Laboratory staff who dose 0.1 to 10 µL by hand pipette need a disposable fine-point pipette tip that leaves almost no liquid behind. They load it from a rack without touching it, use it for one liquid and eject it. The pipette must stay clean between samples. The user must see the liquid and judge two fill levels by eye. Tips meet water, buffers, ethanol and dilute bleach, and reach into 0.2 ml tubes and 384-well plates.

The pipette's cone is 3.1 mm across its end and widens by 0.07 mm per mm. The standard seat is 3.4 mm at the tip's top face, narrows at the same rate for 8 mm, and grips with 0.04 mm of press on the diameter. The pipette's ejector sleeve pushes on the tip's top. The rack tray has 4.0 mm holes at 9 mm pitch.

| Need | Target or limit |
|---|---|
| Yearly volume | 20 million |
| Price, unpacked | €8 per thousand at most |
| Visible levels | 2 and 10 µL, each within 5% |
| Water left after delivering 10 µL | 0.1 µL at most |
| Full sample to pipette | 8 mm at least |
| Overall length | 35 mm at most |
| Width of the last 17 mm | 2.8 mm at most |
| Width at the point | 0.8 mm at most |
| Width of the head (standard) | 6.0 mm at most |
| Hang in the tray | drops in freely; overlaps the hole's edge by 0.5 mm a side |
| Push-on force | 20 N at most |
| Ejection force | 15 N at most |
| Side load at the point | 0.3 N, no lasting bend |
| Mass per tip | 0.11 g at most |
| Sterilising | 121 °C steam, 20 minutes, in the rack |

## Design

**What the numbers ask for**

Two ends pull against each other. The top must grip a cone firmly enough to seal air, yet let go under a thumb. The point must be under 0.8 mm wide and still hold 10 µL within a 35 mm tip.

The loads are small but specific: up to 20 N down through the head into the tray, up to 15 N on the top at ejection, and 0.3 N sideways when the point touches off on a vessel wall.

**One piece, and no filter**

A filter would be a second part to make and insert 20 million times a year, against a price of €8 per thousand. Distance can keep the liquid off the pipette instead. With the standard press, the cone's end sits about 4.9 mm below the mouth. I put the 10 µL level at 16 mm, which leaves 11.1 mm of air. Aerosol is not stopped, so distance alone doesn't show that the pipette stays clean. Carry-over must be tested before release, and if any reaches the cone, the tip needs a filter, which the model lacks.

**A resin that stretches, sheds water and survives steam**

Polystyrene is clear and cheap but softens near 100 °C. Polycarbonate stands the steam, but it costs more and is about twice as stiff, which would roughly double the push-on force. Medical polypropylene takes 121 °C and the listed liquids, and a thin wall of it shows the liquid. I choose a low-binding grade. A water-repellent coating would add a step and could wash into the sample.

**Gripping the cone with a ring, not a whole taper**

A plain taper would touch the cone from the end of the flare to the cone's end, about 3.9 mm. A sealing ring concentrates the press in one place, so I relieve the socket wall by 0.04 mm a side and leave a ring 0.5 mm wide at 2.4 mm depth. Its crest is 3.23 mm across, exactly on the standard taper.

The seated cone is 3.275 mm there, so the ring stretches by 0.043 mm, or 1.3%. At 1100 MPa that is 14.6 MPa of hoop stress, about half of yield. If some 1.3 mm of the 0.37 mm wall shares the stretch, the normal force is 2π × 14.6 × 0.37 × 1.3 = 44 N. With friction of 0.25 and a taper slope of 0.035:

- push-on is 44 × 0.285, about 13 N;
- ejection is 44 × 0.215, about 10 N.

The plain taper, three times as long, would need about 38 N and 28 N. Both are over the limits.

On one ring the cone could rock until it met the relieved wall, 0.0185 mm away and 2.5 mm below the ring. That lets the point sway by about 0.2 mm. A second, shallower ring at 3.6 mm steadies it: at full seat its crest just meets the cone, without press. Even 0.013 mm of press there would add 0.013 / 0.043, or 30%, to both forces: up to 22 N and 18 N at a friction of 0.35, over the limits. Moulded 0.01 mm too wide, this ring lets the point sway by about 0.1 mm; 0.01 mm too tight, it adds about 23% to the forces.

The mouth flares to 4.4 mm, so it catches a cone up to 0.65 mm off centre.

**A head that is thin and wide at once**

The sleeve round the cone must be thin to stretch, but the head must be wide enough to hang in the tray.

- A solid head 6.0 mm across has about 1.3 mm of wall at the ring, 3.5 times the sleeve's. The same stretch then takes more than twice the pressure, so the push-on force rises to about 30 N or more, and the tip grows to 0.12 g.
- A plain sleeve of 4.1 mm overlaps the 4.0 mm hole by only 0.05 mm a side.

So I use a thin sleeve with twelve round-crested ribs. The panels between the ribs stretch; the ribs carry the end loads. They measure 5.8 mm across at the top and 5.6 mm at the shoulder, 4 mm down.

Outside the tray hole, each rib end bears on a flat about 0.35 mm wide and 0.7 mm long, so twelve give about 2.8 mm². At 20 N that is about 7 MPa. The rib tops alone offer about 2.4 mm² to the ejector, and the rim adds 2 mm². Even on the ribs alone, 15 N gives about 6 MPa.

Below the shoulder the barrel is 3.9 mm across, which leaves 0.1 mm of play in the hole.

**A tapered stem that measures**

A parallel bore is simplest to read. But a 0.8 mm point with 0.2 mm walls leaves a 0.4 mm bore, which needs 80 mm of length to hold 10 µL. The bore has to taper.

I start at a 0.3 mm orifice and open to 0.89 mm at 6.6 mm above the point, then to 1.25 mm at 15.4 mm. The two cones hold 1.985 µL and 7.988 µL, 9.97 µL together. Surface tension at the orifice can hold about 4 × 0.072 / 0.0003 = 960 Pa of water, and the full column weighs 151 Pa, so no valve is needed.

Printed level marks would add an operation, and raised rings would lock the tip in its mould. Instead, the outside steps in by 0.05 mm a side at each level, always narrowing toward the point.

The point is 0.7 mm across with a 0.2 mm wall. Under 0.3 N sideways, the highest bending stress is about 12 MPa, some 5 mm above the point, against a yield near 30 MPa.

**Moulding 20 million a year**

Injection moulding suits this volume. A 64-cavity tool on a 5-second cycle needs 20,000,000 / 64 × 5 s, about 430 hours a year.

The mould parts just under the rounded rim, so the cavity needs no lengthwise split and leaves no seam on the stem. That asks for an outside that only narrows toward the point. Draft is about 1° or more, except on a short straight lip between the ribs at the mouth.

A polished core forms the bore. Its far end locates in a bush at the point, because a drifting core would soon eat up a 0.2 mm wall. The sealing ring must stretch by about 0.06 mm, or 2%, to spring off the core, so the rings stay shallow.

The gate feeds one rib at the top, away from seal and sample. A stripper plate pushes on the flat rim, so no ejector mark touches the liquid.

**From mould to rack**

There are no bought parts and nothing is joined. Tips are stripped from the cores, lifted out by robot, checked by camera for straightness and flash, and dropped point down into trays. The racks are then closed and packed.

**Check against the brief**

| Target | Verdict |
|---|---|
| 20 million a year | Met on planned cycle time, about 430 hours |
| €8 per thousand | Not costed; one moulding, no filter, print or coating serve it |
| 2 and 10 µL levels | Volumes met as drawn: 1.99 and 9.97 µL; moulded bores, and how well the steps read by eye, to be tested |
| 0.1 µL left behind | To be tested |
| 8 mm to pipette | Met: 11.1 mm |
| Pipette stays clean | Not shown: aerosol can pass; a filter if the carry-over test fails |
| Length 35 mm | Met: 31.4 mm |
| Last 17 mm within 2.8 mm | Met: under 2.5 mm |
| Point 0.8 mm | Met: 0.7 mm |
| Head 6.0 mm | Met: 5.8 mm as drawn and 5.9 mm with the gate stub, which leaves 0.1 mm for moulding scatter |
| Standard seat and press | Met at the sealing ring: 0.043 mm |
| Hang in tray | Met: 0.1 mm play, at least 0.65 mm overlap at each rib |
| Push-on 20 N | Missed: estimate 13 N for the sealing ring on a plain sleeve, but up to 17 N at high friction, 21 N if the second ring is also 0.01 mm too tight, and more with the ribs, by an amount still to be worked out; to be tested |
| Ejection 15 N | Missed: up to 16 N after a 20 N push; at the standard press, estimate 10 N for the sealing ring on a plain sleeve, but up to 14 N at high friction, 17 N if the second ring is also 0.01 mm too tight, and more with the ribs, by an amount still to be worked out; to be tested |
| Side load 0.3 N | Met by calculation: 12 MPa; to be confirmed by test |
| Mass 0.11 g | Met: 99 mm³ × 0.90 mg/mm³ = 0.09 g |
| Steam at 121 °C | Resin suits it; straightness afterwards to be tested |

The gate stub can stand 0.1 mm proud, and on ribs 6.0 mm across it would break the head's limit. With the ribs at 5.8 mm, the head is 5.9 mm across with the stub untrimmed, each rib keeps 0.65 mm of overlap, and neighbours in the tray stay at least 2.9 mm apart.

The grip depends on friction. Values from 0.15 to 0.35 move push-on between about 8 and 17 N, and ejection between 5 and 14 N. The stiffness of the ribs adds to both, and could take them past their limits: at the highest friction, push-on has room for 18% more and ejection for only 8%. A second ring moulded 0.01 mm too tight would overrun both by itself, at 21 N and 17 N. Before release, I must work out how much the ribs add, and how the ribbed head can stretch more easily and still carry the end loads, until both forces stay within their limits at the highest friction, even with the second ring that tight. The model doesn't have this change yet: its head is still as stiff as described above. The socket has no ledge, so that nothing bottoms before the seal closes, but a hard push wedges the cone deeper and costs more force. Ejection takes 0.215 / 0.285, or 75%, of the push-on force: after a 20 N push that is 15.1 N, and about 16 N at a friction of 0.35, over the limit. So the socket needs a stop that the cone meets only after the seal has closed, which the model lacks. The rings also serve only this cone: a slim 2.5 mm shaft would miss them.

design.py (build123d, millimetres) builds the pieces and their assembly, and ends with product, the parts list, where each made piece names the folder of its shop programs. Its other words: bodies: what moves as one, the first standing still; order: each copy with the way it comes from, and how far; stands: false if it is held, hung or bolted down; yearly: how many are made in a year; spec: the ratings, loads, sizes and flows of such a product.

FILE: design.py
"""10 uL low-binding fine-point pipette tip: one moulding of medical PP."""

from math import cos, radians

from build123d import *


# The tip is built along z, from its mouth at z = 0 to its point.
LENGTH = 31.4

# Collar: the rib tops take the ejector, the rib ends rest on the rack's tray
COLLAR_L = 4
COLLAR_D, SHOULDER_D = 5.8, 5.6  # leaves room for the gate stub within the head's 6.0
LIP_D, LIP_L, BELL_L = 4.9, 0.2, 1.1  # between the ribs, the outside follows the mouth's flare
SLEEVE_D, SLEEVE_END_D = 4.1, 4  # below that, a thin wall stretches over the cone
RIBS = 12
RIB_W, RIB_END_W = 0.7, 0.55
RIB_ROOT_R = 0.1
EDGE_R = 0.1

# Barrel, transition and stem
TRAY_HOLE_D, TRAY_PLAY = 4, 0.1
BARREL_D = TRAY_HOLE_D - TRAY_PLAY
BARREL_END_D, BARREL_END_Z = 3.7, 9.2
NECK_D, NECK_Z = 3.3, 9.7
STEM_D, STEM_Z = 2.5, 12.4
POINT_D = 0.7
BLEND_R = 1

# Graduations: the stem steps down at the levels of 10 uL and 2 uL
MARK_10_D, MARK_10_Z = 2.2, 16
MARK_2_D, MARK_2_Z = 1.4, 24.8
MARK_STEP = 0.05

# Socket to the standard "tip 10", for pipettes with the "tip cone 10", 3.1 across its end
SEAT_D, SEAT_TAPER, SOCKET_L = 3.4, 0.07, 8  # the standard's sizes
CONE_DEPTH = 4.9  # the cone's end below the mouth, at the standard's 0.04 of press
MOUTH_D, FLARE_L = 4.4, 1
SEAL_Z, STEADY_Z = 2.4, 3.6  # the sealing ring grips the cone; the lower ring keeps it from rocking
SEAL_H, STEADY_H, RING_W = 0.04, 0.018, 0.5  # sections of the rings; the lower one just meets the seated cone

# Bore below the socket
NECK_BORE_D, STEM_BORE_D = 2.6, 1.5
BORE_10_D, BORE_2_D = 1.25, 0.89  # sized to hold 10 uL and 2 uL up to the graduations
ORIFICE_D = 0.3

ROLL = 180 / RIBS
AXIS_Z = (COLLAR_D - RIB_W) / 2 * cos(radians(ROLL)) + RIB_W / 2


def socket(z, ring_h=0):
    """A point (r, z) of the socket. Its wall is relieved, so that the sealing ring's crest lies on the standard's taper."""
    return (SEAT_D - SEAT_TAPER * z) / 2 + SEAL_H - ring_h, z


def make_tip():
    with BuildPart() as tip:
        # Fluted collar: round-crested ribs on a bell-mouthed sleeve, all drafted toward the shoulder
        for z, sleeve_d in ((0, LIP_D), (LIP_L, LIP_D), (BELL_L, SLEEVE_D), (COLLAR_L, SLEEVE_END_D)):
            over_ribs = COLLAR_D + (SHOULDER_D - COLLAR_D) * z / COLLAR_L
            rib_w = RIB_W + (RIB_END_W - RIB_W) * z / COLLAR_L
            with BuildSketch(Plane.XY.offset(z)) as section:
                with PolarLocations(sleeve_d / 2, RIBS):
                    SlotOverall(over_ribs - sleeve_d, rib_w)
                Circle(sleeve_d / 2)
                roots = section.vertices().sort_by_distance((0, 0, 0))[: 2 * RIBS]
                fillet(roots, RIB_ROOT_R)
        loft(ruled=True)
        rim, *_, shoulder = tip.faces().sort_by(Axis.Z)
        fillet(rim.edges() + shoulder.edges(), EDGE_R)

        # Barrel, transition and graduated stem
        with BuildSketch(Plane.XZ) as outline:
            Polygon(
                (0, COLLAR_L - EDGE_R),
                (BARREL_D / 2, COLLAR_L - EDGE_R),
                (BARREL_END_D / 2, BARREL_END_Z),
                (NECK_D / 2, NECK_Z),
                (STEM_D / 2, STEM_Z),
                (MARK_10_D / 2, MARK_10_Z),
                (MARK_10_D / 2 - MARK_STEP, MARK_10_Z),
                (MARK_2_D / 2, MARK_2_Z),
                (MARK_2_D / 2 - MARK_STEP, MARK_2_Z),
                (POINT_D / 2, LENGTH),
                (0, LENGTH),
                align=None,
            )
            fillet(outline.vertices().filter_by_position(Axis.Y, BARREL_END_Z, STEM_Z), BLEND_R)
        revolve(axis=Axis.Z)

        # Bore: flared mouth, socket with its two rings, stem and orifice
        with BuildSketch(Plane.XZ):
            with BuildLine():
                last = socket(FLARE_L)
                TangentArc(last, (MOUTH_D / 2, 0), tangent=(SEAT_TAPER / 2, -1))
                for z, h in ((SEAL_Z, SEAL_H), (STEADY_Z, STEADY_H)):
                    top, foot = socket(z - RING_W / 2), socket(z + RING_W / 2)
                    Line(last, top)
                    ThreePointArc(top, socket(z, h), foot)
                    last = foot
                Polyline(
                    last,
                    socket(SOCKET_L),
                    (NECK_BORE_D / 2, NECK_Z),
                    (STEM_BORE_D / 2, STEM_Z),
                    (BORE_10_D / 2, MARK_10_Z),
                    (BORE_2_D / 2, MARK_2_Z),
                    (ORIFICE_D / 2, LENGTH),
                    (0, LENGTH),
                    (0, 0),
                    (MOUTH_D / 2, 0),
                )
            make_face()
        revolve(axis=Axis.Z, mode=Mode.SUBTRACT)
    return tip.part


if __name__ == "__main__":
    assembly = Compound(children=[
        Location((0, 0, AXIS_Z), (0, 90, 90 + ROLL)) * make_tip(),  # Tip-1
    ])

# The hand holds the pipette, not the tip: the cone, the tray and the ejector act on the collar
ON_COLLAR = {"grip": "Tip-1", "at": [COLLAR_L / 2, 0, AXIS_Z], "source": "worked"}
SEAL_FRICTION = ["friction of the sealing ring, stretched over the pipette's cone"]

product = {
    "name": "10 uL low-binding fine-point pipette tip",
    "yearly": 20_000_000,
    # The resin is a low-binding grade of medical PP
    "pieces": {"Tip": {"folder": "tip", "material": "PP medical", "finish": "clear"}},
    "bodies": {"tip": ["Tip-1"]},
    "order": [{"put": ["Tip-1"]}],
    "stands": False,  # it hangs in a rack or on a pipette
    "spec": {
        "size": [LENGTH, 2 * AXIS_Z, 2 * AXIS_Z],
        "grams": 0.09,
        "mates": [["Tip-1", "tip 10"]],
        "wetted": ["Tip-1"],
        "meets": ["water", "ethanol", "bleach", "autoclave"],
        "range_c": [4, 121],
        # Liquid rises only to the 10 uL graduation; above it the passage carries the pipette's air
        "flows": [{"of": "water", "bar": 0.05, "in": [LENGTH - 0.5, 0, AXIS_Z], "out": [FLARE_L, 0, AXIS_Z], "bore": ORIFICE_D}],
        "acts": [
            {"act": "tip on", "mate": "tip cone 10", "from": 0, "to": CONE_DEPTH, **ON_COLLAR,
             "by": SEAL_FRICTION, "curve": [[0, 0], [4.3, 0], [4.6, 6], [CONE_DEPTH, 13]]},
            {"act": "lift", "mate": "tip hole 10", "from": 0, "to": 30, **ON_COLLAR,
             "by": ["weight"], "curve": [[0, 0.0009], [30, 0.0009]]},
            {"act": "tip eject", "mate": "tip cone 10", "from": 0, "to": 4, **ON_COLLAR,
             "by": SEAL_FRICTION, "curve": [[0, 0], [0.02, 10], [0.3, 5], [0.6, 0], [4, 0]]},
        ],
    },
}
